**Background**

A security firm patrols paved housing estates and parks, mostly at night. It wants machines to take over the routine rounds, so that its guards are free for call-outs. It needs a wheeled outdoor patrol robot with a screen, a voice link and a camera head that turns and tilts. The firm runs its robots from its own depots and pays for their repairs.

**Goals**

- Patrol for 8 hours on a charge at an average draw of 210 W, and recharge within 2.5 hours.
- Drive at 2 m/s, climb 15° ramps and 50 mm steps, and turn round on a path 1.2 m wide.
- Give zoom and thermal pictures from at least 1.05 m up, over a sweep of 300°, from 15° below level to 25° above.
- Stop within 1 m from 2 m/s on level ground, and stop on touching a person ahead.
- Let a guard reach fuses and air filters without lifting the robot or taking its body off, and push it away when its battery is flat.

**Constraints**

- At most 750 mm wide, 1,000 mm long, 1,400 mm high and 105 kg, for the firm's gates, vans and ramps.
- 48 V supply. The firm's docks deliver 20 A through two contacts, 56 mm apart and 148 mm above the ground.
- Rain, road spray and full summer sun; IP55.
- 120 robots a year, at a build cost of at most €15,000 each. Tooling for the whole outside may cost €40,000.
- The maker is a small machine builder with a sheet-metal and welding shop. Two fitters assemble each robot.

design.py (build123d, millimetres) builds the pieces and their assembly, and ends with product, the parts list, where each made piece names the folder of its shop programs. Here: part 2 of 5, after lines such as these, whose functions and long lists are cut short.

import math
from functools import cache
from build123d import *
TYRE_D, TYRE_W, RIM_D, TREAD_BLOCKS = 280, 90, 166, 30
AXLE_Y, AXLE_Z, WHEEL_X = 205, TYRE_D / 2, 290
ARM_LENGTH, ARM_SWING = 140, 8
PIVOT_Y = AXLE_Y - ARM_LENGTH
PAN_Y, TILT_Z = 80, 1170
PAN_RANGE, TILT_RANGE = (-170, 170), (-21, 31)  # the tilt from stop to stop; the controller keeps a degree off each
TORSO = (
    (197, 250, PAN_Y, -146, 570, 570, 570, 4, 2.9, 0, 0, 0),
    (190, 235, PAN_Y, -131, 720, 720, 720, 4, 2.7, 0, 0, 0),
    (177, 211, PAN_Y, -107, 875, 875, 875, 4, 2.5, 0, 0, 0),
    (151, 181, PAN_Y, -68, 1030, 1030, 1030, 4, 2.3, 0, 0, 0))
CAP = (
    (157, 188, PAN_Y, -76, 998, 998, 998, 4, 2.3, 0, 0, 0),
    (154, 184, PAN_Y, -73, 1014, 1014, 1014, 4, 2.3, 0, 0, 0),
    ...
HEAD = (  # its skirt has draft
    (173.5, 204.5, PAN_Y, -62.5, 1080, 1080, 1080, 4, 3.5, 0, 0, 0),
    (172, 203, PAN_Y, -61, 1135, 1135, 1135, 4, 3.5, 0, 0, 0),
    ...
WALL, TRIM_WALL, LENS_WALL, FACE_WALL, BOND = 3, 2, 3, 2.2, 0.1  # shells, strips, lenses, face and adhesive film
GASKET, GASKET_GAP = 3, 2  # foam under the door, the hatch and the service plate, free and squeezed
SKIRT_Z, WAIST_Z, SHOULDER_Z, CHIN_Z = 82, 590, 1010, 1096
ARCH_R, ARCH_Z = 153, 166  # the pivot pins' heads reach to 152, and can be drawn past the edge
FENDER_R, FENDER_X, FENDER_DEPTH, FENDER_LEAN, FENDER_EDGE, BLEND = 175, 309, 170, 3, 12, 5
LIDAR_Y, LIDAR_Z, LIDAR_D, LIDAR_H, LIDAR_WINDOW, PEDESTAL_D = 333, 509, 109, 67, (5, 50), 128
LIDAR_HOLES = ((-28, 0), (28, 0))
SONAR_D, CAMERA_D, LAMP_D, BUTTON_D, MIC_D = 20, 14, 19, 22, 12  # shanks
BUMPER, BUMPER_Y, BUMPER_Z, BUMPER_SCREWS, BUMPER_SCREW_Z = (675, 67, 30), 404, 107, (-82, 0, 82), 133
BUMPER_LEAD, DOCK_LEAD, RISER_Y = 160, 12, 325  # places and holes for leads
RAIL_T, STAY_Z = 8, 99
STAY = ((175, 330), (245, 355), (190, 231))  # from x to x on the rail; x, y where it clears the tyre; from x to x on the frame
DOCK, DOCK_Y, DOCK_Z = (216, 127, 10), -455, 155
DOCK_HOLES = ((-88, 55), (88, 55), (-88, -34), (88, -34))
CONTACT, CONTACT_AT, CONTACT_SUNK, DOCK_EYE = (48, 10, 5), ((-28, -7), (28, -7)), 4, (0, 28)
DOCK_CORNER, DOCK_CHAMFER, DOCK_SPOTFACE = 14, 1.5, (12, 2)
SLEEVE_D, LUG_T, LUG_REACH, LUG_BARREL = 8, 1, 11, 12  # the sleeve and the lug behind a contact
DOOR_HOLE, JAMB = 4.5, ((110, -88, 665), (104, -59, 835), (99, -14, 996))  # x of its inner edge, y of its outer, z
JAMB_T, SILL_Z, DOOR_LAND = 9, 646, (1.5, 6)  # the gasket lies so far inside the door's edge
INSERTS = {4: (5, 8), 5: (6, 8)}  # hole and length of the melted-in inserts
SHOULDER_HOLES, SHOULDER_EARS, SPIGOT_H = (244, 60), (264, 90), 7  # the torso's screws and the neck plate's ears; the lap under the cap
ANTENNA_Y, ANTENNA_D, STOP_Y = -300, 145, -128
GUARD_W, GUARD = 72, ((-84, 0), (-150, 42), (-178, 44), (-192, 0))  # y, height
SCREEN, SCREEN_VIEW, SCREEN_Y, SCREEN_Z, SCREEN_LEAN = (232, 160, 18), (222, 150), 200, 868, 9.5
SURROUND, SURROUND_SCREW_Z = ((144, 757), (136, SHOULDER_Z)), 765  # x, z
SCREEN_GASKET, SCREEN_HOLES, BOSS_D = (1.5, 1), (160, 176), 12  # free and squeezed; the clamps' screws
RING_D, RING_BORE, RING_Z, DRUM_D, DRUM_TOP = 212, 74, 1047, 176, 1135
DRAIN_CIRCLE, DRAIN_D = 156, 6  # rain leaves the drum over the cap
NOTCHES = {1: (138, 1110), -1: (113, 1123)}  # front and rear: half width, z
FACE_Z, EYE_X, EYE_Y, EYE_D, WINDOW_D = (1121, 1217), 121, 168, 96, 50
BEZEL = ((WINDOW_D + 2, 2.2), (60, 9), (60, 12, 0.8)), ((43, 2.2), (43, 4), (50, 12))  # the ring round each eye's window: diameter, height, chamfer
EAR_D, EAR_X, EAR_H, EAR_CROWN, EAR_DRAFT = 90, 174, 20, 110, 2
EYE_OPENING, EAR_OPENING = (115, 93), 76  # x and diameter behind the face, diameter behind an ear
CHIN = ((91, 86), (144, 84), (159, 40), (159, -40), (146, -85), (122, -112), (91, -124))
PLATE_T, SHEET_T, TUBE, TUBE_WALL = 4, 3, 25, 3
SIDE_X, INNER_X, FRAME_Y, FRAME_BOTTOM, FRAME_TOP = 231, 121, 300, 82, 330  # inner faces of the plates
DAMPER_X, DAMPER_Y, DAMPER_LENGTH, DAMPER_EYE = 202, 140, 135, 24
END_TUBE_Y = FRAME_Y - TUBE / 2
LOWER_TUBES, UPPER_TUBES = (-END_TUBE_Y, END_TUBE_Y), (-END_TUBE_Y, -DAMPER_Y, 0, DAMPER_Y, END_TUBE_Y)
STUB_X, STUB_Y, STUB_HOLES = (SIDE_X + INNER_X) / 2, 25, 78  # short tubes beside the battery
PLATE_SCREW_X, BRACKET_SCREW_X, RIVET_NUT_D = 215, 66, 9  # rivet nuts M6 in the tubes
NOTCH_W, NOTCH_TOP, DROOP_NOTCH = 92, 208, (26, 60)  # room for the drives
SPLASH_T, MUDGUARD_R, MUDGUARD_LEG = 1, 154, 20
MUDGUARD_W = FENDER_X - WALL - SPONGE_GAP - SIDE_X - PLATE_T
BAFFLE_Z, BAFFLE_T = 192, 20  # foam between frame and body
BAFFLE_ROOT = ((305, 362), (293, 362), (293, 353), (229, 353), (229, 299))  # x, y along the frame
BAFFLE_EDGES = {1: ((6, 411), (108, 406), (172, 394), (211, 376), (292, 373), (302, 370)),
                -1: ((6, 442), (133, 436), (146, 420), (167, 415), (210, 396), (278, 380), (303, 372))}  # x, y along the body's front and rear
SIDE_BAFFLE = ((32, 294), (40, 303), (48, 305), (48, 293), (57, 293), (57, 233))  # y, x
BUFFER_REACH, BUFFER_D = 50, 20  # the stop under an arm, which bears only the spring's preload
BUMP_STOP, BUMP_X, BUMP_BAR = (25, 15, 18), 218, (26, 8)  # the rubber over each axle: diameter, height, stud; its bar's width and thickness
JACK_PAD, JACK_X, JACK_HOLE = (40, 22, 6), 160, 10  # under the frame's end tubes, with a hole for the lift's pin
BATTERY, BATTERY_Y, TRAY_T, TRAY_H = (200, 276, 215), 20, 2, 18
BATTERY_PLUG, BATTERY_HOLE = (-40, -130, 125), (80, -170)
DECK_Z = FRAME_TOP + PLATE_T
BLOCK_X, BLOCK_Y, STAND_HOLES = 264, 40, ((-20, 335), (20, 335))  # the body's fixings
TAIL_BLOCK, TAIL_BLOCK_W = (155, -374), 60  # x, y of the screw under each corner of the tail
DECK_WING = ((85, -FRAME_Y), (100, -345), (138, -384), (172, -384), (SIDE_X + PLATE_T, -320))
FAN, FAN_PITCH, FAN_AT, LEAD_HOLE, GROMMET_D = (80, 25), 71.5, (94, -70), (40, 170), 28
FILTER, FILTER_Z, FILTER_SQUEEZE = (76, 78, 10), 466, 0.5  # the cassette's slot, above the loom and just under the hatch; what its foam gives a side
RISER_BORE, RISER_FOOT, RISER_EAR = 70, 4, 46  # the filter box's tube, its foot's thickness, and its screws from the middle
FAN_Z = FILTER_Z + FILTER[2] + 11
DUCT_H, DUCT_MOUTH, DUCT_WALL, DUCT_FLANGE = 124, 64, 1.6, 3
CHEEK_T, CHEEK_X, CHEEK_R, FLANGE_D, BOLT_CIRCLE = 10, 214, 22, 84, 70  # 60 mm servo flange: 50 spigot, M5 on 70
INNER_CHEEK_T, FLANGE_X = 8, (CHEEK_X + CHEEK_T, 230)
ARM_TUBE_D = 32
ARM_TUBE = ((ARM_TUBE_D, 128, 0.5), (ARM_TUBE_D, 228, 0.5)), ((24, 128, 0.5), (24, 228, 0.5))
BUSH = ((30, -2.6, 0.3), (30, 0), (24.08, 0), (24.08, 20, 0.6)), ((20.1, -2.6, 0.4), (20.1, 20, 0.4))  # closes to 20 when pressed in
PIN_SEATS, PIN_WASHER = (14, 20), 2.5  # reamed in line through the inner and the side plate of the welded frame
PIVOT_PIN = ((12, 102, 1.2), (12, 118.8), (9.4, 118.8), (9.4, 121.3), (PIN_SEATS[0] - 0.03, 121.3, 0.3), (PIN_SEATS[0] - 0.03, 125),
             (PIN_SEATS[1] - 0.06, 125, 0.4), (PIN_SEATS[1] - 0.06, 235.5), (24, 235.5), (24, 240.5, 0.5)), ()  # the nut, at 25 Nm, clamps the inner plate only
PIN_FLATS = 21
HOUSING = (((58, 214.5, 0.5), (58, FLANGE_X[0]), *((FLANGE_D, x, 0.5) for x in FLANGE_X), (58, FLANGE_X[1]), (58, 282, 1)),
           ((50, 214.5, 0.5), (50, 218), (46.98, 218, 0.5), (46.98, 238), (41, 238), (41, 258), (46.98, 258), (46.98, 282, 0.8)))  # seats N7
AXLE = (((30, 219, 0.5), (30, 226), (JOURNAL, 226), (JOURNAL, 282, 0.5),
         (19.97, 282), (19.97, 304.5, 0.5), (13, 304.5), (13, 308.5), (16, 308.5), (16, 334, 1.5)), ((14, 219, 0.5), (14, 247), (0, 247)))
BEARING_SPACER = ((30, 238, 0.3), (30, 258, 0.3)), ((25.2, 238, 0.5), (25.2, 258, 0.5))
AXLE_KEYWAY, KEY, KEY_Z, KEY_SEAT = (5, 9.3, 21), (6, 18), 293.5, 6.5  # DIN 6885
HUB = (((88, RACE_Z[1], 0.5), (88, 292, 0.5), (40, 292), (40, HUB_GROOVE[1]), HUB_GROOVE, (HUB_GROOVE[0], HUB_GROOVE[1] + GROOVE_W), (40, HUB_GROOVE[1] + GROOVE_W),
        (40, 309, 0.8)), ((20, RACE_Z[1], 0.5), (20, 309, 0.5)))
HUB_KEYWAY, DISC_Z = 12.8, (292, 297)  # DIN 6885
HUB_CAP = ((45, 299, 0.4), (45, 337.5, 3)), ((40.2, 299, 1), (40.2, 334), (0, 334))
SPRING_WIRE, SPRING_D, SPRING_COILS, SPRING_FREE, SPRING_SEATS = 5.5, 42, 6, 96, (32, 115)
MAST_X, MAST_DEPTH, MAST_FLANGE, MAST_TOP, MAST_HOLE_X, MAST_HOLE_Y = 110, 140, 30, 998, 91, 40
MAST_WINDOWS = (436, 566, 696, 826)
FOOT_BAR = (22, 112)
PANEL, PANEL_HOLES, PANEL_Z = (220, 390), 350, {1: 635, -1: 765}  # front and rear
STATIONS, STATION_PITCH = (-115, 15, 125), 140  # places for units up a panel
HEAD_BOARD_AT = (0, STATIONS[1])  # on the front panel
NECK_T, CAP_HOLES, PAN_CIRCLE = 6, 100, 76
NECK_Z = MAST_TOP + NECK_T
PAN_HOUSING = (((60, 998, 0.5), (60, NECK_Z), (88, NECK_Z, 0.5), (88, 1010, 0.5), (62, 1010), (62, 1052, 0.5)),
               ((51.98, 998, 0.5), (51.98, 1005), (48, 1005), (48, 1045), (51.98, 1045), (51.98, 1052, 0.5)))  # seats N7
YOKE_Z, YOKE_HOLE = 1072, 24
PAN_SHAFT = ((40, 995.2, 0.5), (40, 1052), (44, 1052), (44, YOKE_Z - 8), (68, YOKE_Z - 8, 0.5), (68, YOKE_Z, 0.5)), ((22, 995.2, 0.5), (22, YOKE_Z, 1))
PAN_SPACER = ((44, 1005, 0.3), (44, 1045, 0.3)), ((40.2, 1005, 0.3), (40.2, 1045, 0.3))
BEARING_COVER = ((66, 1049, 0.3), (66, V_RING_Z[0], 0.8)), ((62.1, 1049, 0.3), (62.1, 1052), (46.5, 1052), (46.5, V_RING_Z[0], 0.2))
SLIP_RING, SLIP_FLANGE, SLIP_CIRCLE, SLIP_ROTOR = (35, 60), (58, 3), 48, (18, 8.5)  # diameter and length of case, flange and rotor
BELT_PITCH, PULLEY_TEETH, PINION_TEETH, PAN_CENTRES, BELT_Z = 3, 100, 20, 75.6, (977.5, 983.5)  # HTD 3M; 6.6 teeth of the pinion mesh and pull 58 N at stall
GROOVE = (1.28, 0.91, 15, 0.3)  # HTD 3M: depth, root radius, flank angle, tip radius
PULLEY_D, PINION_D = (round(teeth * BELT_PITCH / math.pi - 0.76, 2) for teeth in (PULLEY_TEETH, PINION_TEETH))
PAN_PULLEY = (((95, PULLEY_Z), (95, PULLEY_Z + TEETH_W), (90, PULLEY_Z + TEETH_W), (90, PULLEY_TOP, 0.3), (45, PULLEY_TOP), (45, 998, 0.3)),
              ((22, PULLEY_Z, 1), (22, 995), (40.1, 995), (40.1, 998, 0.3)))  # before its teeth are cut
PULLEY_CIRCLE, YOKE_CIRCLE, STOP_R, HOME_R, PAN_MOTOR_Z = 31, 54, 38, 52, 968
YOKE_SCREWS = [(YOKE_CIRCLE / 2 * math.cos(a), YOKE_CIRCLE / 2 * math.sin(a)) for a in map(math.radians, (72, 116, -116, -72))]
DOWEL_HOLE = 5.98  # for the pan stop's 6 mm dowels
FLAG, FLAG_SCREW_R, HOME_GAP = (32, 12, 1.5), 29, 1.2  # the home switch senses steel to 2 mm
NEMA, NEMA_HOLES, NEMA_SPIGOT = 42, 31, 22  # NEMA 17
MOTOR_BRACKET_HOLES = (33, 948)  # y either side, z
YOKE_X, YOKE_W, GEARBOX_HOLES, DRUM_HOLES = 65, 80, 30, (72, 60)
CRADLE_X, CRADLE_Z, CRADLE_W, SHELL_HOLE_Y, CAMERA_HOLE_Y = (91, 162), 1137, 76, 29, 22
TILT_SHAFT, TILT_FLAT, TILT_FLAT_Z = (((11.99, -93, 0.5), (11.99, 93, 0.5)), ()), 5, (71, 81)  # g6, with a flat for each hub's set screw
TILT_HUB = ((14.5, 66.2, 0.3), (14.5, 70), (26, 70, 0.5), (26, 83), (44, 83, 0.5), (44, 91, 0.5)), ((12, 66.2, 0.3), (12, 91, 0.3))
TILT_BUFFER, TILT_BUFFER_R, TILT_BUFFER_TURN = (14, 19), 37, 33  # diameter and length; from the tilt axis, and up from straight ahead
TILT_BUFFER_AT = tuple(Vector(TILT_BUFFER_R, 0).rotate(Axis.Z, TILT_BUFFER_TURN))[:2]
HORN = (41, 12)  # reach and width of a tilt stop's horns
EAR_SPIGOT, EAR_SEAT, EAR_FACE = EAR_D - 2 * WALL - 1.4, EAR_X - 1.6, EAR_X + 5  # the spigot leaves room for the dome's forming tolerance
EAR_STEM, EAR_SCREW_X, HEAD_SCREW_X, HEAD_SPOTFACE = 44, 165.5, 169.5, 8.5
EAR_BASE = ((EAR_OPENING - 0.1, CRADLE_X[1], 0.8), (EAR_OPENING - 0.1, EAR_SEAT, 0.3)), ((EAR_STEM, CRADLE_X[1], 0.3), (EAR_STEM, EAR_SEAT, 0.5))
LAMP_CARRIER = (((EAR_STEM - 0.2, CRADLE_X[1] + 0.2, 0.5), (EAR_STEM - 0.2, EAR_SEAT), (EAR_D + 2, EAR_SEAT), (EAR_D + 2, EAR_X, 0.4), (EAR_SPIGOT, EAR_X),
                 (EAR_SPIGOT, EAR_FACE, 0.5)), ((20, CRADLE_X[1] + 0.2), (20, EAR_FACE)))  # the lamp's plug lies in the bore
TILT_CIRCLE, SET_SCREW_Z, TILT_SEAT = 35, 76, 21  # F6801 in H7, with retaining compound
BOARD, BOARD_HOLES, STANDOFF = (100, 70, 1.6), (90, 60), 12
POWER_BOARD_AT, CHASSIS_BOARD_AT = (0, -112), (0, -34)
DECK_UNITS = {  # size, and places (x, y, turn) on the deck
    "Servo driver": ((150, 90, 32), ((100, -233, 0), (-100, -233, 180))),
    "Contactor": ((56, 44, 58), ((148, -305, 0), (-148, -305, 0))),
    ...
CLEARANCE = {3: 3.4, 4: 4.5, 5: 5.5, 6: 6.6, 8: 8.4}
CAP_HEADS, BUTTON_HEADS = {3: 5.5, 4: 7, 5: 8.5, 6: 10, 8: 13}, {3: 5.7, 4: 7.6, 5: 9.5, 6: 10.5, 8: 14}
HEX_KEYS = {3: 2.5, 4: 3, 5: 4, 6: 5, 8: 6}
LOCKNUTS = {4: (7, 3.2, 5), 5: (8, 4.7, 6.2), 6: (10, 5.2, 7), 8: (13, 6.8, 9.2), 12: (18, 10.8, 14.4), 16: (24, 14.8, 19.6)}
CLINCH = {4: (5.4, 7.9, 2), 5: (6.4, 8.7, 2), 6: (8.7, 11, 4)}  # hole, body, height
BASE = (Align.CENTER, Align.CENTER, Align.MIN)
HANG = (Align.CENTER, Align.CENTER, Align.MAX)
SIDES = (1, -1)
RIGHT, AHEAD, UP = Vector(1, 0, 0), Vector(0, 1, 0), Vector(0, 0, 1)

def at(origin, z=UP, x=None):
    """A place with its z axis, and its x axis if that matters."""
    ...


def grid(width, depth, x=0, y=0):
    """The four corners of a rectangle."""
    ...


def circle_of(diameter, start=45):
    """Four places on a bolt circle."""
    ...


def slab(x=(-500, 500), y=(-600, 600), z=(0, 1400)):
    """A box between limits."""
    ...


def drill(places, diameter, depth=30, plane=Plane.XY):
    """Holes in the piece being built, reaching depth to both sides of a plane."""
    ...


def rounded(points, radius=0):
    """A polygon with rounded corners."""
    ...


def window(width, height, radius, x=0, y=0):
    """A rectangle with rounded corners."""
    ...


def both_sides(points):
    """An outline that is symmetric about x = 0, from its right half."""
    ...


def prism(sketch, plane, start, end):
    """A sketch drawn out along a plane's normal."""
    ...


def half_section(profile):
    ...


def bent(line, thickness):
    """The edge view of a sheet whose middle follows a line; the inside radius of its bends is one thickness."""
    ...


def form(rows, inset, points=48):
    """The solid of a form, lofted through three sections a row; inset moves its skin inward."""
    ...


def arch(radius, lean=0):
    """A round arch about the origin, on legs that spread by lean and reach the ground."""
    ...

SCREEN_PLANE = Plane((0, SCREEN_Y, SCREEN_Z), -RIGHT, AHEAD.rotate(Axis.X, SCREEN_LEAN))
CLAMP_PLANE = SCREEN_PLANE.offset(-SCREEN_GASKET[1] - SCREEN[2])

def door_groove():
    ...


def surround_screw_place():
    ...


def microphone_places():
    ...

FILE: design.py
def make_shoulder_ring():
    """Bonded inside the torso's top. Its two shelves are screwed to the neck plate; it spans the door, and the cap laps over it."""
    low, top = JAMB[-1][2], SHOULDER_Z + SPIGOT_H
    shelves = [slab((side * (MAST_X + 2), side * 200), (PAN_Y - SHOULDER_EARS[1] / 2, PAN_Y + SHOULDER_EARS[1] / 2), (NECK_Z, SHOULDER_Z)) for side in SIDES]
    with BuildPart() as ring:
        add(form(TORSO, WALL + BOND) & slab(z=(low, SHOULDER_Z)))
        add(form(TORSO, WALL + GASKET_GAP + 0.2) & slab(z=(SHOULDER_Z, top)))
        add(form(TORSO, WALL + JAMB_T).cut(*shelves), mode=Mode.SUBTRACT)
        add(door_groove(), mode=Mode.SUBTRACT)
        drill(grid(*SHOULDER_HOLES, 0, PAN_Y), CLEARANCE[5] + 1, 10, Plane.XY.offset(NECK_Z))
    return ring.part


def make_screen_surround():
    """The grey shield on the chest, with a pocket behind it for the screen and bosses for its clamps."""
    (x0, z0), (x1, z1) = SURROUND
    shield = prism(rounded(both_sides([(x0, z0), (x1 - 2, z1 + 60)]), 42), Plane.XZ, -120, -260) & slab(z=(0, z1))
    seat = prism(window(SCREEN[0] + 6, SCREEN[1] + 6, 6), SCREEN_PLANE, -4, 40)
    seat = seat.fuse(*(CLAMP_PLANE * Pos(x, y) * Solid.make_cylinder(BOSS_D / 2, 50) for x, y in grid(*SCREEN_HOLES)))
    with BuildPart() as surround:
        add(form(TORSO, -BOND - TRIM_WALL) & shield)
        add(form(TORSO, -BOND) - seat, mode=Mode.SUBTRACT)
        add(prism(window(*SCREEN_VIEW, 5), SCREEN_PLANE, -10, 40), mode=Mode.SUBTRACT)
        add(prism(window(SCREEN[0] + 1, SCREEN[1] + 1, 4), SCREEN_PLANE, -10, 0), mode=Mode.SUBTRACT)
        drill(grid(*SCREEN_HOLES), INSERTS[4][0], 10, CLAMP_PLANE)
        drill(microphone_places(), MIC_D + 1, 6)
        drill([surround_screw_place()], CLEARANCE[4], 6)
    return surround.part


def make_screen_clamp():
    """Spans the screen's back, and presses it on its gasket."""
    with BuildPart() as clamp:
        extrude(window(20, SCREEN_HOLES[1] + BOSS_D, 5), SHEET_T)
        drill([(0, end * SCREEN_HOLES[1] / 2) for end in SIDES], CLEARANCE[4])
    return clamp.part


def make_stop_guard():
    """Cheeks and a back round the emergency stop."""
    with BuildPart() as guard:
        extrude(Plane.YZ * rounded(GUARD), GUARD_W / 2, both=True)
        fillet([e for e in guard.edges() if e.center().Z > 1], 3)
        extrude(window(GUARD_W - 16, 120, 20, 0, STOP_Y + 28), 60, mode=Mode.SUBTRACT)
    return guard.part


def cap_form(inset):
    """The dark top of the torso with the neck's ring."""
    with BuildPart() as ring:
        for z, r in ((SHOULDER_Z, RING_D / 2 + 3), (RING_Z, RING_D / 2 - 1)):
            with BuildSketch(Plane((0, PAN_Y, z - inset))):
                Ellipse(r - 0.9 * inset, r - 10 - 0.9 * inset)
        loft()
        fillet(ring.edges().sort_by(Axis.Z)[-1], 7 - inset)
    return form(CAP, inset) + ring.part


def make_torso_cap():
    with BuildPart() as cap:
        add(cap_form(0) & slab(z=(SHOULDER_Z + BOND, 1100)))
        add(cap_form(WALL), mode=Mode.SUBTRACT)
        drill(grid(CAP_HOLES, CAP_HOLES, 0, PAN_Y), CLEARANCE[4], 10, Plane.XY.offset(RING_Z))
        drill([(0, PAN_Y)], RING_BORE, 10, Plane.XY.offset(RING_Z))
    return cap.part


def make_neck_drum():
    with BuildPart() as drum:
        hem, inside = RING_Z + 3, DRUM_D - 2 * WALL
        bore = ((69, hem), (69, YOKE_Z), (104, YOKE_Z), (104, hem + WALL, 2), (inside, hem + WALL, 2), (inside, DRUM_TOP))
        revolve(half_section((((DRUM_D, hem, 1), (DRUM_D, DRUM_TOP)), bore)), Axis.Z)
        drill(grid(*DRUM_HOLES), 2.8, 12, Plane.XY.offset(YOKE_Z))
        drill(circle_of(DRAIN_CIRCLE), DRAIN_D, WALL, Plane.XY.offset(hem + WALL))
    return drum.part


# ================================================================ head
def eye_socket(side, grow):
    """The cone of an eye."""
    plane = Plane((side * EYE_X, EYE_Y - grow, TILT_Z), UP, AHEAD)
    return Solid.make_cone(WINDOW_D / 2 + 1 + grow / 2, EYE_D / 2 + 4 + grow, 42 + grow, plane)


def ear_plane(side):
    """With y upward on both sides."""
    return Plane((0, PAN_Y, TILT_Z), AHEAD * side, RIGHT * side)


def notch_outline(end):
    half, z = NOTCHES[end]
    return rounded(both_sides([(half + 12, CHIN_Z - 20), (half, z)]), 6)


def round_opening(x, diameter):
    with BuildSketch() as sketch, Locations((x, TILT_Z)):
        Circle(diameter / 2)
    return sketch.sketch


def make_head_shell():
    middle, (eye_x, eye_d) = Plane.XZ.offset(-PAN_Y), EYE_OPENING
    openings = [prism(notch_outline(end), middle, -end * 40, -end * 160) for end in SIDES]
    openings += [prism(round_opening(side * eye_x, eye_d), middle, -40, -160) for side in SIDES]
    openings += [prism(round_opening(PAN_Y, EAR_OPENING), Plane.YZ, -200, 200)]
    with BuildPart() as shell:
        add(form(HEAD, 0) & slab(z=(CHIN_Z, 1300)))
        add(form(HEAD, WALL), mode=Mode.SUBTRACT)
        add(openings, mode=Mode.SUBTRACT)
    return shell.part


EAR_SCREW = at((0, -EAR_BASE[0][0][0] / 2, EAR_SCREW_X), -AHEAD)  # from below, inside the head's skirt


def make_ear_base():
    """Bonded into each side of the head's shell, and screwed to a cradle."""
    screws = [(end * SHELL_HOLE_Y, 0) for end in SIDES]
    with BuildPart() as base:
        revolve(half_section(EAR_BASE), Axis.Z)
        drill(screws, CLEARANCE[4], plane=Plane.XY.offset(EAR_SEAT))
        drill(screws, HEAD_SPOTFACE, EAR_SEAT - HEAD_SCREW_X, Plane.XY.offset(EAR_SEAT))
        drill([EAR_SCREW], CLEARANCE[3])
    return base.part


def make_lamp_carrier():
    """With its lamp and the bonded dome it is one sealed unit; its stem is screwed fast in the ear base."""
    with BuildPart() as carrier:
        revolve(half_section(LAMP_CARRIER), Axis.Z)
        drill([EAR_SCREW], 3, EAR_OPENING / 2)
    return carrier.part


def make_face_panel():
    """The grey band from ear to ear, with the two eye sockets."""
    outside = form(HEAD, -BOND - FACE_WALL)
    with BuildPart() as face:
        add(outside & slab(y=(PAN_Y + 22, 300), z=FACE_Z))
        add(form(HEAD, -BOND).cut(*(eye_socket(side, WALL) for side in SIDES)), mode=Mode.SUBTRACT)
        add([eye_socket(side, 0) for side in SIDES], mode=Mode.SUBTRACT)
        drill([(side * EYE_X, TILT_Z) for side in SIDES], WINDOW_D - 10, 8, Plane.XZ.offset(-EYE_Y))
        drill([(PAN_Y, TILT_Z)], EAR_D + 4, 200, Plane.YZ)
    return face.part


def make_eye_bezel():
    with BuildPart() as bezel:
        revolve(half_section(BEZEL), Axis.Z)
    return bezel.part


def ear_form(inset):
    """A dome on a skirt, which has draft"""
    r, lean = EAR_D / 2 - inset, math.tan(math.radians(EAR_DRAFT))
    with BuildPart() as dome:
        with BuildSketch(Plane.XZ) as section:
            add(rounded([(0, -6), (r + 6 * lean, -6), (r - 30 * lean, 30), (0, 30)]))
            with Locations((0, EAR_H - EAR_CROWN)):
                Circle(EAR_CROWN - inset, mode=Mode.INTERSECT)
            fillet(section.vertices().sort_by(Axis.X)[-2], 6 - inset)
        revolve(axis=Axis.Z)
    return dome.part


def make_ear():
    """A blue dome over the alarm lamp."""
    with BuildPart() as ear:
        add(ear_form(0) & slab())
        add(ear_form(WALL), mode=Mode.SUBTRACT)
    return ear.part


def make_chin_plate():
    """Closes the head below each camera; about the tilt axis."""
    with BuildPart() as plate:
        extrude(rounded(CHIN, 8), TRIM_WALL)
        drill([(EYE_X, end * CAMERA_HOLE_Y) for end in SIDES], CLEARANCE[4])
    return plate.part


# ================================================================ frame
BUMP_AT = Vector(PIVOT_Y, AXLE_Z + FLANGE_D / 2 + BUMP_STOP[1]) + Vector(ARM_LENGTH, 0).rotate(Axis.Z, ARM_SWING)  # y and z of a bump stop's seat


def buffer_centre(end):
    """y and z of the rubber pin that an arm's cheek meets when its wheel hangs free."""
    centre = Vector(BUFFER_REACH, -CHEEK_R - BUFFER_D / 2).rotate(Axis.Z, -ARM_SWING)
    return end * (PIVOT_Y + centre.X), AXLE_Z + centre.Y


def frame_plate_outline(wells=False):
    """A lengthwise plate in y and z, with notches for the drives and holes to reach the dampers' bolts; wells backs the wheel arches."""
    with BuildSketch() as outline:
        if wells:
            with Locations(*((end * AXLE_Y, ARCH_Z) for end in SIDES)):
                Circle(MUDGUARD_R + 2 * SPLASH_T)
            Rectangle(4 * FRAME_Y, 2 * ARCH_Z, mode=Mode.SUBTRACT)
        with Locations((0, (FRAME_TOP + FRAME_BOTTOM) / 2)):
            Rectangle(2 * FRAME_Y, FRAME_TOP - FRAME_BOTTOM)
        with Locations(*((end * AXLE_Y, FRAME_BOTTOM) for end in SIDES)):
            RectangleRounded(NOTCH_W, 2 * (NOTCH_TOP - FRAME_BOTTOM), 30, mode=Mode.SUBTRACT)
        with Locations(*((end * DAMPER_Y, AXLE_Z + DAMPER_LENGTH) for end in SIDES)):
            Circle(16, mode=Mode.SUBTRACT)
    return outline.sketch


def make_side_plate():
    with BuildPart() as plate:
        extrude(frame_plate_outline(wells=True), PLATE_T)
        drill([(end * PIVOT_Y, AXLE_Z) for end in SIDES], PIN_SEATS[1])
        drill([buffer_centre(end) for end in SIDES], CLEARANCE[8])
    return plate.part


def make_inner_plate():
    with BuildPart() as plate:
        extrude(frame_plate_outline(), PLATE_T)
        with Locations(*((y, FRAME_BOTTOM + TUBE / 2) for y in (*LOWER_TUBES, STUB_Y, -STUB_Y)), *((y, FRAME_TOP - TUBE / 2) for y in UPPER_TUBES)):
            Box(TUBE + 0.3, TUBE + 0.3, 20, mode=Mode.SUBTRACT)
        extrude(window(170, 100, 20, 0, 236), PLATE_T, mode=Mode.SUBTRACT)
        drill([(end * PIVOT_Y, AXLE_Z) for end in SIDES], PIN_SEATS[0])
    return plate.part


def tube_section():
    with BuildSketch(Plane.YZ) as section:
        RectangleRounded(TUBE, TUBE, TUBE_WALL + 1)
        RectangleRounded(TUBE - 2 * TUBE_WALL, TUBE - 2 * TUBE_WALL, 1, mode=Mode.SUBTRACT)
    return section.sketch


def make_cross_tube():
    with BuildPart() as tube:
        extrude(tube_section(), SIDE_X, both=True)
        drill([(side * x, 0) for side in SIDES for x in (PLATE_SCREW_X, BRACKET_SCREW_X)], RIVET_NUT_D, 5, Plane.XY.offset(TUBE / 2))
    return tube.part


def make_stub_tube():
    """Ties an inner plate to its side plate, and leaves the battery's way down free."""
    with BuildPart() as tube:
        extrude(tube_section(), SIDE_X - STUB_X, both=True)
        drill([(side * STUB_HOLES / 2, 0) for side in SIDES], RIVET_NUT_D, 5, Plane.XY.offset(TUBE / 2))
    return tube.part


STUBS = grid(2 * STUB_X, 2 * STUB_Y)
BELLY_HOLES = grid(2 * PLATE_SCREW_X, 2 * END_TUBE_Y) + [(x + side * STUB_HOLES / 2, y) for x, y in STUBS for side in SIDES]
BRACKET_HOLES = grid(2 * BRACKET_SCREW_X, 2 * END_TUBE_Y)
JACK_POINTS = grid(2 * JACK_X, 2 * END_TUBE_Y)
DECK_HOLES = [(side * PLATE_SCREW_X, y) for side in SIDES for y in UPPER_TUBES if y] + grid(2 * BRACKET_SCREW_X, DAMPER_Y, 0, DAMPER_Y / 2)


def make_bulkhead():
    """Closes each end of the frame against spray."""
    with BuildPart() as plate:
        extrude(window(2 * SIDE_X, FRAME_TOP - FRAME_BOTTOM - 16, 4), SPLASH_T)
    return plate.part


MUDGUARD_EDGE = Plane((MUDGUARD_W, 0, 0), AHEAD, RIGHT.rotate(Axis.Y, -FENDER_LEAN))


def make_mudguard():
    """Lines a wheel arch; its outer edge leans with the fender."""
    with BuildPart() as guard:
        with BuildSketch(Plane.YZ):
            add(arch(MUDGUARD_R + SPLASH_T))
            add(arch(MUDGUARD_R), mode=Mode.SUBTRACT)
        extrude(amount=2 * MUDGUARD_W)
        split(bisect_by=MUDGUARD_EDGE, keep=Keep.BOTTOM)
        split(bisect_by=Plane.XY.offset(-MUDGUARD_LEG))
    return guard.part


def make_damper_lug():
    with BuildPart() as lug:
        with BuildSketch():
            Circle(TUBE / 2)
            Rectangle(TUBE, FRAME_TOP - TUBE - AXLE_Z - DAMPER_LENGTH, align=(Align.CENTER, Align.MIN))
        extrude(amount=PLATE_T)
        drill([(0, 0)], CLEARANCE[8])
    return lug.part


def make_bump_bar():
    """Spans from inner plate to side plate over an axle, and carries its bump stop."""
    inner = INNER_X + PLATE_T
    with BuildPart() as bar:
        with Locations(((inner + SIDE_X) / 2, 0)):
            Box(SIDE_X - inner, *BUMP_BAR, align=BASE)
        drill([(BUMP_X, 0)], 6)
    return bar.part


def make_jack_pad():
    """A lift takes the robot here, from the front and the rear, and leaves the belly plate free."""
    with BuildPart() as pad:
        extrude(window(*JACK_PAD[:2], 3), JACK_PAD[2])
        drill([(0, 0)], JACK_HOLE)
    return pad.part


def channel(width, height, thickness):
    """The edge view of a U of those outside sizes, standing on its back."""
    x = (width - thickness) / 2
    return bent([(-x, height), (-x, thickness / 2), (x, thickness / 2), (x, height)], thickness)


def make_battery_tray():
    width, length = (size + 1 + 2 * TRAY_T for size in BATTERY[:2])
    with BuildPart() as tray:
        extrude(Plane.XZ * channel(width, TRAY_H, TRAY_T), length / 2 - 3 * TRAY_T, both=True)
        extrude(Plane.YZ * channel(length, TRAY_H, TRAY_T), width / 2 - 3 * TRAY_T, both=True)
    return tray.part


def make_belly_plate():
    """Carries the battery, which comes out with it."""
    with BuildPart() as plate:
        with BuildSketch():
            RectangleRounded(2 * (SIDE_X + PLATE_T), 2 * FRAME_Y, 6)
            with Locations((0, FRAME_Y), (0, -FRAME_Y)):
                RectangleRounded(2 * JACK_X + JACK_PAD[0] + 20, 60, 4, mode=Mode.SUBTRACT)
            with Locations(*grid(300, 500)), GridLocations(0, 9, 1, 4):  # drains and air intake
                SlotOverall(70, 3, mode=Mode.SUBTRACT)
            with Locations(*grid(2 * (SIDE_X + PLATE_T), 2 * AXLE_Y)):  # the arms' ends dip into these
                RectangleRounded(2 * DROOP_NOTCH[0], DROOP_NOTCH[1], 4, mode=Mode.SUBTRACT)
        extrude(amount=SHEET_T)
        drill(BELLY_HOLES, CLEARANCE[6] + 0.4)
    return plate.part


def make_nose_bracket():
    """A skid that rises from the frame to carry the bumper."""
    y, z = BUMPER_Y - RAIL_T - PLATE_T / 2, FRAME_BOTTOM - PLATE_T / 2
    with BuildPart() as bracket:
        extrude(Plane.YZ * bent([(FRAME_Y - 28, z), (330, z), (y, 104), (y, 165)], PLATE_T), 130, both=True)
        drill([(side * BRACKET_SCREW_X, END_TUBE_Y) for side in SIDES], CLEARANCE[6], 5, Plane.XY.offset(z))
        drill([(x, BUMPER_SCREW_Z) for x in BUMPER_SCREWS], CLEARANCE[6], 5, Plane.XZ.offset(-y))
    return bracket.part


def make_bumper_rail():
    low, high, top = BUMPER_Z - 14, BUMPER_Z + 14, BUMPER_SCREW_Z + 12
    with BuildPart() as rail:
        extrude(rounded(both_sides([(BUMPER[0] / 2 - 4, low), (BUMPER[0] / 2 - 4, high), (122, high), (112, top)]), 4), RAIL_T)
        drill([(x, BUMPER_SCREW_Z) for x in BUMPER_SCREWS] + [(BUMPER_LEAD, BUMPER_Z)], CLEARANCE[6])
    return rail.part


def make_bumper_stay():
    """Welded behind each end of the rail; its foot bears on the frame's front tube."""
    (inner, outer), waist, foot = STAY
    rail, frame = BUMPER_Y - RAIL_T, FRAME_Y + SPLASH_T
    with BuildPart() as stay:
        extrude(rounded([(inner, rail), (outer, rail), (outer, rail - 8), waist, (foot[1], frame), (foot[0], frame)], 2), PLATE_T)
    return stay.part


def make_tail_bracket():
    """A skid that rises from the frame to carry the charging plate."""
    y, z = DOCK_Y + PLATE_T / 2, FRAME_BOTTOM - PLATE_T / 2
    with BuildPart() as bracket:
        extrude(Plane.YZ * bent([(28 - FRAME_Y, z), (-370, z), (y, 100), (y, DOCK_Z + DOCK[1] / 2 - 2)], PLATE_T), DOCK[0] / 2 - 6, both=True)
        drill([(side * BRACKET_SCREW_X, -END_TUBE_Y) for side in SIDES], CLEARANCE[6], 5, Plane.XY.offset(z))
        drill([(x, DOCK_Z + rise) for x, rise in DOCK_HOLES], 4, 5, Plane.XZ.offset(-y))
        extrude(Plane.XZ.offset(-y) * window(110, 70, 8, 0, DOCK_Z + 8), 5, both=True, mode=Mode.SUBTRACT)
    return bracket.part


def make_charging_plate():
    with BuildPart() as plate:
        extrude(window(*DOCK[:2], DOCK_CORNER), DOCK[2])
        chamfer(plate.faces().sort_by(Axis.Z)[-1].edges(), DOCK_CHAMFER)
        with BuildSketch(Plane.XY.offset(DOCK[2])), Locations(*CONTACT_AT):
            SlotOverall(CONTACT[0] + 0.5, CONTACT[1] + 0.5)
        extrude(amount=-CONTACT_SUNK, mode=Mode.SUBTRACT)
        drill(CONTACT_AT, SLEEVE_D + 0.2)
        drill(DOCK_HOLES, CLEARANCE[4])
        drill(DOCK_HOLES, *DOCK_SPOTFACE, Plane.XY.offset(DOCK[2]))
        drill([DOCK_EYE], SONAR_D)
    return plate.part


def make_charging_contact():
    with BuildPart() as contact:
        with BuildSketch():
            SlotOverall(*CONTACT[:2])
        extrude(amount=CONTACT[2])
        drill([(0, 0)], 4)
    return contact.part


def unit_holes(name):
    """Where the two screws of each copy of a unit go into the deck."""
    (width, _, _), places = DECK_UNITS[name]
    return [tuple(Vector(x, y) + Vector(side * (width / 2 + 8), 0).rotate(Axis.Z, turn)) for x, y, turn in places for side in SIDES]


FAN_HOLES = both_sides([(FAN_AT[0] + k * FAN_PITCH / 2, FAN_AT[1] + k * FAN_PITCH / 2) for k in SIDES])
RISER_SCREWS = [(0, end * RISER_EAR) for end in SIDES]
RISER_HOLES = both_sides([(FAN_AT[0] + x, FAN_AT[1] + y) for x, y in RISER_SCREWS])
DECK_STANDOFFS = grid(*BOARD_HOLES, *POWER_BOARD_AT) + grid(*BOARD_HOLES, *CHASSIS_BOARD_AT)
GROMMET_HOLES = [*grid(2 * LEAD_HOLE[0], 2 * LEAD_HOLE[1]), BATTERY_HOLE]
MAST_HOLES = grid(2 * MAST_HOLE_X, 2 * MAST_HOLE_Y, 0, PAN_Y)
BLOCK_HOLES = grid(2 * BLOCK_X, 2 * BLOCK_Y) + both_sides([TAIL_BLOCK])


def make_deck_plate():
    x, ear, near, far = SIDE_X + PLATE_T, BLOCK_X + 12, BLOCK_Y - 15, BLOCK_Y + 15
    half = [*DECK_WING, (x, -far - 20), (ear, -far), (ear, -near), (x, -near), (x, near), (ear, near), (ear, far), (x, far + 20),
            (x, FRAME_Y), (60, FRAME_Y), (42, 356)]
    with BuildPart() as deck:
        extrude(rounded(both_sides(half), 6), PLATE_T)
        drill(DECK_HOLES, CLEARANCE[6] + 0.4)
        drill(STAND_HOLES, CLEARANCE[5] + 0.5)
        drill(BLOCK_HOLES, CLEARANCE[5] + 1.5)
        drill(MAST_HOLES, CLINCH[6][0])
        drill([hole for name in DECK_UNITS for hole in unit_holes(name)] + RISER_HOLES, 4)
        drill(DECK_STANDOFFS, 4.2)
        drill([(side * FAN_AT[0], FAN_AT[1]) for side in SIDES], RISER_BORE)
        drill(GROMMET_HOLES, GROMMET_D)
    return deck.part


def make_filter_box():
    """Lifts filter and fan over the deck's units and leads; spray falls back down its tube. The slot opens toward the hatch, and no screw crosses it."""
    (width, depth, thickness), slot, top = FILTER, FILTER_Z - DECK_Z, FAN_Z - DECK_Z
    with BuildPart() as box:
        extrude(Pos(Z=top) * window(FAN[0], FAN[0], 1), slot - WALL - top)
        Cylinder(RISER_BORE / 2 + TRIM_WALL, top, align=BASE)
        with BuildSketch():
            Circle(FAN[0] / 2)
            SlotCenterToCenter(2 * RISER_EAR, 14, rotation=90)
        extrude(amount=RISER_FOOT)
        drill([(0, 0)], RISER_BORE, top + 1)
        with Locations((0, (depth - FAN[0]) / 2, slot)):
            Box(width, depth, thickness, align=BASE, mode=Mode.SUBTRACT)
        drill(RISER_SCREWS, CLEARANCE[4], RISER_FOOT + 1)
        drill(grid(FAN_PITCH, FAN_PITCH), INSERTS[4][0], INSERTS[4][1] + 1, Plane.XY.offset(top))
    return box.part

def make_air_duct():
    """Leads a fan's air up through the waist to the computer; it comes down again past the deck's units to the grilles."""
    r, mouth = FAN[0] / 2 - 2, DUCT_MOUTH / 2
    with BuildPart() as duct:
        extrude(window(FAN[0], FAN[0], 4), DUCT_FLANGE)
        Cone(r + DUCT_WALL, mouth + DUCT_WALL, DUCT_H, align=BASE)
        Cone(r, mouth, DUCT_H, align=BASE, mode=Mode.SUBTRACT)
        drill(grid(FAN_PITCH, FAN_PITCH), CLEARANCE[4])
    return duct.part


def baffle_outline(end):
    """Closed-cell foam, cut 2 mm over, is pushed up between frame and body and shuts the body off from below."""
    return rounded(both_sides([(x, end * y) for x, y in (*BAFFLE_EDGES[end], *BAFFLE_ROOT)]), 2)


def make_front_baffle():
    with BuildPart() as baffle:
        extrude(baffle_outline(1), BAFFLE_T)
        drill([(-BUMPER_LEAD, RISER_Y)], 4)
    return baffle.part


def make_rear_baffle():
    with BuildPart() as baffle:
        extrude(baffle_outline(-1), BAFFLE_T)
        drill([(x, -RISER_Y) for x, _ in (*CONTACT_AT, DOCK_EYE)], 5)
    return baffle.part


def make_side_baffle():
    with BuildPart() as baffle:
        extrude(rounded(both_sides(SIDE_BAFFLE), 2), BAFFLE_T)
    return baffle.part


def make_lidar_stand():
    """Carries the lidar, and the body's nose with it, on the deck."""
    y, low, high = LIDAR_Y - 35, DECK_Z + SHEET_T / 2, LIDAR_Z - WALL - SHEET_T / 2
    with BuildPart() as stand:
        extrude(Plane.YZ * bent([(LIDAR_Y + 28, high), (y, high), (y, low), (LIDAR_Y + 20, low)], SHEET_T), 38, both=True)
        drill(LIDAR_HOLES, CLEARANCE[5], 5, Plane((0, LIDAR_Y, high)))
        drill([(0, 0)], CAMERA_D, 5, Plane((0, LIDAR_Y, high)))
        drill(STAND_HOLES, CLINCH[5][0], 5, Plane.XY.offset(low))
    return stand.part


# ================================================================ corners
def make_arm_tube():
    with BuildPart() as tube:
        revolve(half_section(ARM_TUBE), Axis.Z)
    return tube.part


def make_outer_cheek():
    with BuildPart() as cheek:
        with BuildSketch() as outline:
            SlotCenterPoint((ARM_LENGTH / 2, 0), (0, 0), 2 * CHEEK_R)
            Circle(ARM_TUBE_D / 2 + CHEEK_T)
            with Locations((ARM_LENGTH, 0)):
                Circle(FLANGE_D / 2)
            fillet(outline.vertices().filter_by_position(Axis.X, 1, ARM_LENGTH), 10)
        extrude(amount=CHEEK_T)
        drill([(0, 0)], ARM_TUBE_D + 0.2)
        drill([(DAMPER_Y - PIVOT_Y, 0)], CLEARANCE[8])
        drill([(ARM_LENGTH, 0)], 58.3)
        drill(circle_of(BOLT_CIRCLE), CLEARANCE[5], plane=Plane((ARM_LENGTH, 0, 0)))
    return cheek.part


def make_inner_cheek():
    reach = DAMPER_Y - PIVOT_Y
    with BuildPart() as cheek:
        with BuildSketch():
            SlotCenterPoint((reach / 2, 0), (0, 0), 2 * CHEEK_R)
        extrude(amount=INNER_CHEEK_T)
        drill([(0, 0)], ARM_TUBE_D + 0.2)
        drill([(reach, 0)], CLEARANCE[8])
    return cheek.part


def make_pivot_bush():
    with BuildPart() as bush:
        revolve(half_section(BUSH), Axis.Z)
    return bush.part


def make_pivot_pin():
    with BuildPart() as pin:
        revolve(half_section(PIVOT_PIN), Axis.Z)
        add(slab(y=(-PIN_FLATS / 2, PIN_FLATS / 2)), mode=Mode.INTERSECT)
    return pin.part


def make_bearing_housing():
    with BuildPart() as housing:
        revolve(half_section(HOUSING), Axis.Z)
        drill(circle_of(BOLT_CIRCLE), CLEARANCE[5], plane=Plane.XY.offset(CHEEK_X))
    return housing.part


def make_bearing_spacer():
    """Takes the force that presses the axle in, and the pull of its nut, from one inner ring to the other."""
    with BuildPart() as spacer:
        revolve(half_section(BEARING_SPACER), Axis.Z)
    return spacer.part


def make_axle():
    width, reach, length = AXLE_KEYWAY
    with BuildPart() as axle:
        revolve(half_section(AXLE), Axis.Z)
        add(slab((0, reach), (-width / 2, width / 2), (CHEEK_X, AXLE[0][0][1] + length)), mode=Mode.SUBTRACT)
        drill([(0, AXLE[0][0][1] + length + 1)], width + 1, 7, Plane.YZ.offset(7))  # the keyway runs out into it
        with BuildSketch(Plane((KEY_SEAT, 0, KEY_Z), UP, RIGHT)):
            SlotOverall(KEY[1], KEY[0])
        extrude(amount=KEY[0], mode=Mode.SUBTRACT)
    return axle.part


def make_wheel_hub():
    with BuildPart() as hub:
        revolve(half_section(HUB), Axis.Z)
        add(slab((0, HUB_KEYWAY), (-KEY[0] / 2, KEY[0] / 2)), mode=Mode.SUBTRACT)
        drill(circle_of(BOLT_CIRCLE), 8, plane=Plane.XY.offset(DISC_Z[0]))
    return hub.part


def make_hub_cap():
    with BuildPart() as cap:
        revolve(half_section(HUB_CAP), Axis.Z)
    return cap.part


def make_spring():
    return make_ring(SPRING_D - 2 * SPRING_WIRE, SPRING_D, SPRING_SEATS[1] - SPRING_SEATS[0])


# ================================================================ mast, pan and tilt
PAN_MOTOR_HOLES = grid(NEMA_HOLES, NEMA_HOLES, PAN_CENTRES)  # a key reaches down through these to set the belt


def panel_hole_heights(end):
    return [PANEL_Z[end] + way * PANEL_HOLES / 2 for way in SIDES]


def make_mast_upright():
    """A pan with four flanges, lying on its web: x is along the robot, y is up from its middle."""
    height, middle, inset = MAST_TOP - DECK_Z, (MAST_TOP + DECK_Z) / 2, MAST_X - MAST_HOLE_X
    ends = [(side * MAST_HOLE_Y, inset) for side in SIDES]
    with BuildPart() as upright:
        extrude(Plane.XZ * channel(MAST_DEPTH, MAST_FLANGE, SHEET_T), height / 2 - 3 * SHEET_T, both=True)
        extrude(Plane.YZ * channel(height, MAST_FLANGE, SHEET_T), MAST_DEPTH / 2 - 3 * SHEET_T, both=True)
        drill(ends, CLEARANCE[6], 5, Plane.XZ.offset(height / 2))
        drill(ends, CLINCH[6][0], 5, Plane.XZ.offset(-height / 2))
        drill([(y, MAST_X - x) for x, y in PAN_MOTOR_HOLES[:2]], CLEARANCE[6], 5, Plane.XZ.offset(-height / 2))
        drill([(z - middle, inset) for end in SIDES for z in panel_hole_heights(end)], CLINCH[5][0], MAST_DEPTH, Plane.YZ)
        drill([(side * MOTOR_BRACKET_HOLES[0], MOTOR_BRACKET_HOLES[1] - middle) for side in SIDES], CLEARANCE[5], 5)
        drill([(0, z - middle) for z in MAST_WINDOWS], 60, 5)
    return upright.part


def make_foot_bar():
    """Holds an upright's foot down along its bend."""
    with BuildPart() as bar:
        extrude(window(*FOOT_BAR, 3), PLATE_T)
        drill([(0, end * MAST_HOLE_Y) for end in SIDES], CLEARANCE[6])
    return bar.part


def make_mast_panel():
    with BuildPart() as panel:
        extrude(window(*PANEL, 6), SHEET_T)
        drill(grid(2 * MAST_HOLE_X, PANEL_HOLES), CLEARANCE[5] + 0.5)
        drill([(side * STATION_PITCH / 2, y) for side in SIDES for y in STATIONS], CLINCH[4][0])
        drill(grid(*BOARD_HOLES, *HEAD_BOARD_AT), 4.2)
    return panel.part


def make_neck_plate():
    y, (ear_x, ear_y) = MAST_DEPTH / 2, (size / 2 for size in SHOULDER_EARS)
    with BuildPart() as plate:
        extrude(rounded(both_sides([(MAST_X - 4, y), (ear_x, ear_y), (ear_x, -ear_y), (MAST_X - 4, -y)]), 8), NECK_T)
        drill([(0, 0)], 60.3)
        drill(circle_of(PAN_CIRCLE) + grid(*SHOULDER_HOLES), 5)
        drill(grid(CAP_HOLES, CAP_HOLES), 4)
        drill([(0, -STOP_R)], DOWEL_HOLE)
        drill([(0, HOME_R)], 8)
        drill(grid(2 * MAST_HOLE_X, 2 * MAST_HOLE_Y) + PAN_MOTOR_HOLES, CLEARANCE[6])
    return plate.part


def make_pan_housing():
    with BuildPart() as housing:
        revolve(half_section(PAN_HOUSING), Axis.Z)
        drill(circle_of(PAN_CIRCLE), CLEARANCE[5], plane=Plane.XY.offset(NECK_Z))
    return housing.part


def make_bearing_cover():
    """Caps the pan housing; the V-ring's lip runs on its face."""
    with BuildPart() as cover:
        revolve(half_section(BEARING_COVER), Axis.Z)
    return cover.part


def toothed(diameter, teeth):
    """The section of a timing pulley: round roots, flared flanks and rounded tips."""
    depth, root, flare, tip = GROOVE
    centre, flank = Vector(diameter / 2 - depth + root, 0), RIGHT.rotate(Axis.Z, flare)
    start = centre + UP.cross(flank) * root
    end = start + flank * 2
    with BuildSketch() as first:
        Circle(diameter / 2)
        with BuildLine():
            ThreePointArc(start, centre - RIGHT * root, (start.X, -start.Y))
            Polyline(start, end, (end.X, -end.Y), (start.X, -start.Y))
        make_face(mode=Mode.SUBTRACT)
        fillet(first.vertices().sort_by(Axis.X)[-2:], tip)
    groove, corner, pitch = first.edges().sort_by(SortBy.LENGTH)[:-1], Vector(first.vertices().sort_by(Axis.Y)[-1]), 360 / teeth
    land = Edge.make_three_point_arc(corner, (RIGHT * diameter / 2).rotate(Axis.Z, pitch / 2), Vector(corner.X, -corner.Y).rotate(Axis.Z, pitch))
    return Face(Wire([edge.rotate(Axis.Z, k * pitch) for k in range(teeth) for edge in (*groove, land)]))


def make_pan_shaft():
    with BuildPart() as shaft:
        revolve(half_section(PAN_SHAFT), Axis.Z)
        drill(YOKE_SCREWS, 5, 10, Plane.XY.offset(YOKE_Z))
        drill(circle_of(PULLEY_CIRCLE), 4, 9, Plane.XY.offset(PAN_SHAFT[0][0][1]))
        drill(circle_of(PULLEY_CIRCLE), 3.3, 12, Plane.XY.offset(PAN_SHAFT[0][0][1]))
    return shaft.part


def make_pan_pulley():
    with BuildPart() as pulley:
        revolve(half_section(PAN_PULLEY), Axis.Z)
        add(prism(toothed(PULLEY_D, PULLEY_TEETH), Plane.XY, PAN_MOTOR_Z, NECK_Z), mode=Mode.INTERSECT)
        drill(circle_of(PULLEY_CIRCLE), CLEARANCE[4], plane=Plane.XY.offset(BELT_Z[1]))
        drill([(0, STOP_R)], DOWEL_HOLE, plane=Plane.XY.offset(BELT_Z[1]))
        drill([(0, FLAG_SCREW_R)], 4, plane=Plane.XY.offset(BELT_Z[1]))
    return pulley.part


def make_pan_spacer():
    """Takes the pull of the pulley's screws from one inner ring to the other, past the balls."""
    with BuildPart() as spacer:
        revolve(half_section(PAN_SPACER), Axis.Z)
    return spacer.part


def make_home_flag():
    """Reaches from the pulley to under the home switch; about the pan axis."""
    length, width, thickness = FLAG
    with BuildPart() as flag:
        extrude(window(width, length, 2, 0, HOME_R + 4 - length / 2), thickness)
        drill([(0, STOP_R)], 6.3)
        drill([(0, FLAG_SCREW_R)], CLEARANCE[4])
    return flag.part


def make_motor_bracket():
    """Carries the slip ring; the pan motor slides in its slots to tension the belt. Lowered on its leads, it unplugs the slip ring and frees the belt."""
    x, z, (y, hole_z) = MAST_X - 1.5 * SHEET_T, PAN_MOTOR_Z + SHEET_T / 2, MOTOR_BRACKET_HOLES
    with BuildPart() as bracket:
        extrude(Plane.XZ * bent([(-SLIP_FLANGE[0] / 2, z), (x, z), (x, hole_z - 10)], SHEET_T), y + 10, both=True)
        with BuildSketch(Plane((PAN_CENTRES, 0, z))):
            SlotOverall(NEMA_SPIGOT + 4, NEMA_SPIGOT + 0.5)
            with GridLocations(NEMA_HOLES, NEMA_HOLES, 2, 2):
                SlotOverall(CLEARANCE[3] + 3, CLEARANCE[3])
        extrude(amount=2, both=True, mode=Mode.SUBTRACT)
        drill([(side * y, hole_z) for side in SIDES], CLEARANCE[5], 5, Plane.YZ.offset(x))
        drill([(0, 0)], SLIP_ROTOR[0] + 4, 5, Plane.XY.offset(z))
        drill(circle_of(SLIP_CIRCLE), CLINCH[4][0], 5, Plane.XY.offset(z))
    return bracket.part


def make_yoke():
    axis = TILT_Z - YOKE_Z
    with BuildPart() as yoke:
        extrude(Plane.XZ * channel(2 * YOKE_X, axis + 29, PLATE_T), YOKE_W / 2, both=True)
        fillet(yoke.edges().filter_by(Axis.X).group_by(Axis.Z)[-1], 6)
        drill([TILT_BUFFER_AT], CLEARANCE[5], YOKE_X + 1, Plane.YZ.shift_origin((0, 0, axis)))
        drill([(0, axis)], TILT_SEAT, YOKE_X + 1, Plane.YZ)
        drill(grid(GEARBOX_HOLES, GEARBOX_HOLES, 0, axis), CLEARANCE[4], YOKE_X + 1, Plane.YZ)
        drill([(0, 0)], YOKE_HOLE, 6)
        drill(YOKE_SCREWS, CLEARANCE[5], 6)
        drill(grid(*DRUM_HOLES), 4.1, 6)
    return yoke.part


def make_tilt_shaft():
    with BuildPart() as shaft:
        revolve(half_section(TILT_SHAFT), Axis.Z)
        add([slab(x=(TILT_FLAT, 10), z=[side * z for z in TILT_FLAT_Z]) for side in SIDES], mode=Mode.SUBTRACT)
    return shaft.part


def make_tilt_hub():
    with BuildPart() as hub:
        revolve(half_section(TILT_HUB), Axis.Z)
        drill(circle_of(TILT_CIRCLE), CLEARANCE[4], plane=Plane.XY.offset(CRADLE_X[0]))
        drill([(0, SET_SCREW_Z)], 5, 10, Plane.YZ.offset(10))
    return hub.part


def make_tilt_stop():
    """The nut plate of a cradle's screws; x is ahead and y is up. Its horns meet a buffer on the yoke before the head's shell meets the neck."""
    reach, width = HORN
    lead = math.degrees(math.asin(TILT_BUFFER[0] / 2 / TILT_BUFFER_R))
    with BuildPart() as stop:
        with BuildSketch() as outline:
            Circle(TILT_CIRCLE / 2 + 6.5)
            for way, tilt in zip(SIDES, TILT_RANGE):
                with Locations(Rot(Z=TILT_BUFFER_TURN - tilt + way * lead) * Pos(reach / 2, way * width / 2)):
                    Rectangle(reach, width)
            fillet([v for v in outline.vertices() if abs(v.Y) > 0.1], 2)
        extrude(amount=PLATE_T)
        drill([(0, 0)], TILT_HUB[0][2][0] + 0.3)
        drill(circle_of(TILT_CIRCLE), 4)
    return stop.part


def make_cradle():
    """Hangs on a hub of the tilt shaft, holds a camera, and carries the head's shell; about the tilt axis."""
    (inner, outer), floor, half = CRADLE_X, CRADLE_Z - TILT_Z + SHEET_T / 2, SHEET_T / 2
    with BuildPart() as cradle:
        extrude(Plane.XZ * bent([(inner + half, 24), (inner + half, floor), (outer - half, floor), (outer - half, 24)], SHEET_T), CRADLE_W / 2, both=True)
        fillet(cradle.edges().filter_by(Axis.X).group_by(Axis.Z)[-1], 8)
        drill([(0, 0)], 12.3, 5, Plane.YZ.offset(inner))
        drill(circle_of(TILT_CIRCLE), CLEARANCE[4], 5, Plane.YZ.offset(inner))
        drill([(0, 0), *circle_of(TILT_CIRCLE)], 9, 5, Plane.YZ.offset(outer))  # for the lamp's lead and the driver
        drill([(end * SHELL_HOLE_Y, 0) for end in SIDES], CLINCH[4][0], 5, Plane.YZ.offset(outer))
        drill([(EYE_X, end * CAMERA_HOLE_Y) for end in SIDES], CLEARANCE[4], 5, Plane.XY.offset(floor))
    return cradle.part


def make_board():
    """The outline that the maker's three boards share."""
    with BuildPart() as board:
        Box(*BOARD, align=BASE)
        drill(grid(*BOARD_HOLES), 3.2)
    return board.part


make_power_board = make_chassis_controller = make_head_controller = make_board


# ================================================================ bought parts
# Ball bearings are drawn as two plain rings, and gear units without their teeth
def make_ring(bore, outside, height, z=0):
    with BuildPart() as ring:
        with BuildSketch(Plane.XY.offset(z)):
            Circle(outside / 2)
            if bore:
                Circle(bore / 2, mode=Mode.SUBTRACT)
        extrude(amount=height)
    return ring.part


def make_turned(outside, bore=()):
    with BuildPart() as part:
        revolve(half_section((outside, bore)), Axis.Z)
    return part.part


def hexagon(across_flats, z=0):
    with BuildSketch(Plane.XY.offset(z)) as sketch:
        RegularPolygon(across_flats / 2, 6, major_radius=False)
    return sketch.sketch


def make_cap_screw(d, length):
    with BuildPart() as screw:
        add(make_turned(((d, -length, 0.4), (d, 0), (CAP_HEADS[d], 0), (CAP_HEADS[d], d, d / 12))))
        extrude(hexagon(HEX_KEYS[d], d), -0.55 * d, mode=Mode.SUBTRACT)
    return screw.part


def make_button_screw(d, length):
    head = BUTTON_HEADS[d]
    with BuildPart() as screw:
        add(make_turned(((d, -length, 0.4), (d, 0), (head, 0), (head, 0.08 * d), (0.9 * head, 0.22 * d), (0.42 * head, 0.55 * d))))
        extrude(hexagon(0.6 * d, 0.55 * d), -0.33 * d, mode=Mode.SUBTRACT)
    return screw.part


def make_hex_bolt(d, length):
    with BuildPart() as bolt:
        add(make_turned(((d, -length, 0.6), (d, 0))))
        extrude(hexagon(LOCKNUTS[d][0]), 0.66 * d)
    return bolt.part


def make_tapping_screw():
    with BuildPart() as screw:
        add(make_turned(((0.7, -13), (3.5, -10.2), (3.5, 0), (6.6, 0), (6.6, 1.7), (4.5, 2.9))))
        with Locations((0, 0, 2.9)), PolarLocations(0, 2, angular_range=180):
            Box(3.4, 0.8, 1.5, align=HANG, mode=Mode.SUBTRACT)
    return screw.part


def make_set_screw():
    with BuildPart() as screw:
        add(make_turned(((5, -8, 0.6), (5, 0))))
        extrude(hexagon(2.5), -2.3, mode=Mode.SUBTRACT)
    return screw.part


def make_nut(d, across_flats, height, collar=0):
    with BuildPart() as nut:
        extrude(hexagon(across_flats), height)
        if collar:
            add(make_turned(((0.94 * across_flats, height), (0.8 * across_flats, collar))))
        drill([(0, 0)], d)
    return nut.part


def make_locknut(d):
    return make_nut(d, *LOCKNUTS[d])


def make_clinch_nut(d):
    hole, body, height = CLINCH[d]
    return make_turned(((hole, -0.9), (hole, 0), (body, 0), (body, height)), ((d, -0.9), (d, height)))


def make_post(height):
    """A hexagon spacer M4, male below and female above."""
    with BuildPart() as post:
        extrude(hexagon(7), height)
        add(make_turned(((4, -6, 0.4), (4, 0))))
        drill([(0, 0)], 4, 10, Plane.XY.offset(height))
    return post.part


def make_insert(d):
    hole, length = INSERTS[d]
    return make_ring(d, hole, length, -length)


def make_lug():
    """A ring terminal whose barrel stands at a right angle."""
    with BuildPart() as lug:
        with BuildSketch():
            SlotCenterPoint((0, LUG_REACH / 2), (0, 0), 12)
        extrude(amount=LUG_T)
        with Locations((0, LUG_REACH)):
            Cylinder(3.2, LUG_BARREL, align=BASE)
        drill([(0, 0)], 4.3)
    return lug.part


def make_key():
    with BuildPart() as key:
        with BuildSketch(Plane((KEY_SEAT, 0, KEY_Z), UP, RIGHT)):
            SlotOverall(KEY[1], KEY[0])
        extrude(amount=KEY[0])
    return key.part


def make_tyre():
    """Two grooves round the crown, and staggered grooves across each shoulder."""
    r, half, bead = TYRE_D / 2, TYRE_W / 2, RIM_D / 2
    with BuildPart() as tyre:
        with BuildSketch(Plane.XZ):
            with BuildLine():
                Polyline((bead, -32), (bead - 8, -32), (bead - 8, 32), (bead, 32))
                for way in SIDES:
                    ThreePointArc((bead, way * 32), (r - 33, way * half), (r - 5, way * 27))
                ThreePointArc((r - 5, 27), (r, 0), (r - 5, -27))
            make_face()
            with Locations((r, 10), (r, -10)):
                Rectangle(8, 3, mode=Mode.SUBTRACT)
        revolve(axis=Axis.Z)
        for way in SIDES:
            with Locations((0, 0, way * 30)), PolarLocations(r - 3, TREAD_BLOCKS, 3 * way):
                Box(14, 4, 32, rotation=(0, -way * 22, 0), mode=Mode.SUBTRACT)
    return tyre.part


def make_rim():
    low, high = (z - WHEEL_X for z in DISC_Z)
    with BuildPart() as rim:
        add(make_turned(((RIM_D, -36, 1), (RIM_D, -32), (RIM_D - 16, -32), (RIM_D - 16, 32), (RIM_D, 32), (RIM_D, 38, 1.5)),
                        ((RIM_D - 22, -36, 2), (RIM_D - 28, low, 3), (40.2, low), (40.2, high), (RIM_D - 30, high, 8), (RIM_D - 22, 38, 3))))
        drill(circle_of(BOLT_CIRCLE), 9)
    return rim.part


def square(size, corner, z=0):
    """A motor's section: a square with cut corners."""
    with BuildSketch(Plane.XY.offset(z)) as sketch:
        Rectangle(size, size)
        chamfer(sketch.vertices(), corner)
    return sketch.sketch


def make_reducer_case():
    with BuildPart() as case:
        add(make_turned(((59, 138), (59, CHEEK_X), (49.96, CHEEK_X), (49.96, CHEEK_X + 3))))
        extrude(square(60, 3, 138), 22)
        extrude(square(60, 3, CHEEK_X), -12)
        add(make_turned(((50, 138), (50, 141.5), (30, 141.5), (30, 168), (10.1, 168), (10.1, 172), (40.1, 172), (40.1, 205.1), (17.1, 205.1), (17.1, 218))), mode=Mode.SUBTRACT)
        for z in (138, CHEEK_X):
            drill(circle_of(BOLT_CIRCLE), 5, 11, Plane.XY.offset(z))
    return case.part


def make_reducer_sun():
    with BuildPart() as sun:
        add(make_turned(((26, 143), (26, 167.9), (10, 167.9), (10, 177.5)), ((14.02, 143), (14.02, 165.1), (0, 165.1))))
        add(slab((0, 9.3), (-2.5, 2.5), (142, 164)), mode=Mode.SUBTRACT)
    return sun.part


def make_reducer_output():
    with BuildPart() as output:
        add(make_turned(((40, 178), (40, 205), (17, 205), (17, 218), (13.98, 218), (13.98, 244, 0.5))))
        add(slab((0, 9), (-2.49, 2.49), (221, 239)))
    return output.part


def make_motor_stator():
    with BuildPart() as stator:
        extrude(square(60, 18, 72), 58)
        extrude(square(60, 3, 130), 8)
        add(make_ring(0, 49.96, 3, 138))
        add(slab((29, 38), (-9, 9), (74, 92)))  # power and brake socket
        add(make_turned(((10.1, 71), (10.1, 79.9), (31, 79.9), (31, 126.1), (14.1, 126.1), (14.1, 142))), mode=Mode.SUBTRACT)
        drill(circle_of(BOLT_CIRCLE), CLEARANCE[5], 9, Plane.XY.offset(138))
    return stator.part


def make_motor_rotor():
    with BuildPart() as rotor:
        add(make_turned(((10, 26), (10, 80), (30, 80), (30, 126), (14, 126), (14, 165, 0.5))))
        add(slab((0, 9), (-2.49, 2.49), (145, 162)))
    return rotor.part


def make_motor_encoder():
    with BuildPart() as encoder:
        add(make_turned(((54, 18, 2), (54, 44))))
        add(slab((25, 36), (-7, 7), (24, 40)))  # socket
        drill([(0, 0)], 10.2, 20, Plane.XY.offset(44))
    return encoder.part


def damper_eye(z):
    with BuildPart() as eye:
        with BuildSketch(Plane.YZ), Locations((0, z)):
            Circle(9)
        extrude(amount=DAMPER_EYE / 2 - 0.1, both=True)
    return eye.part
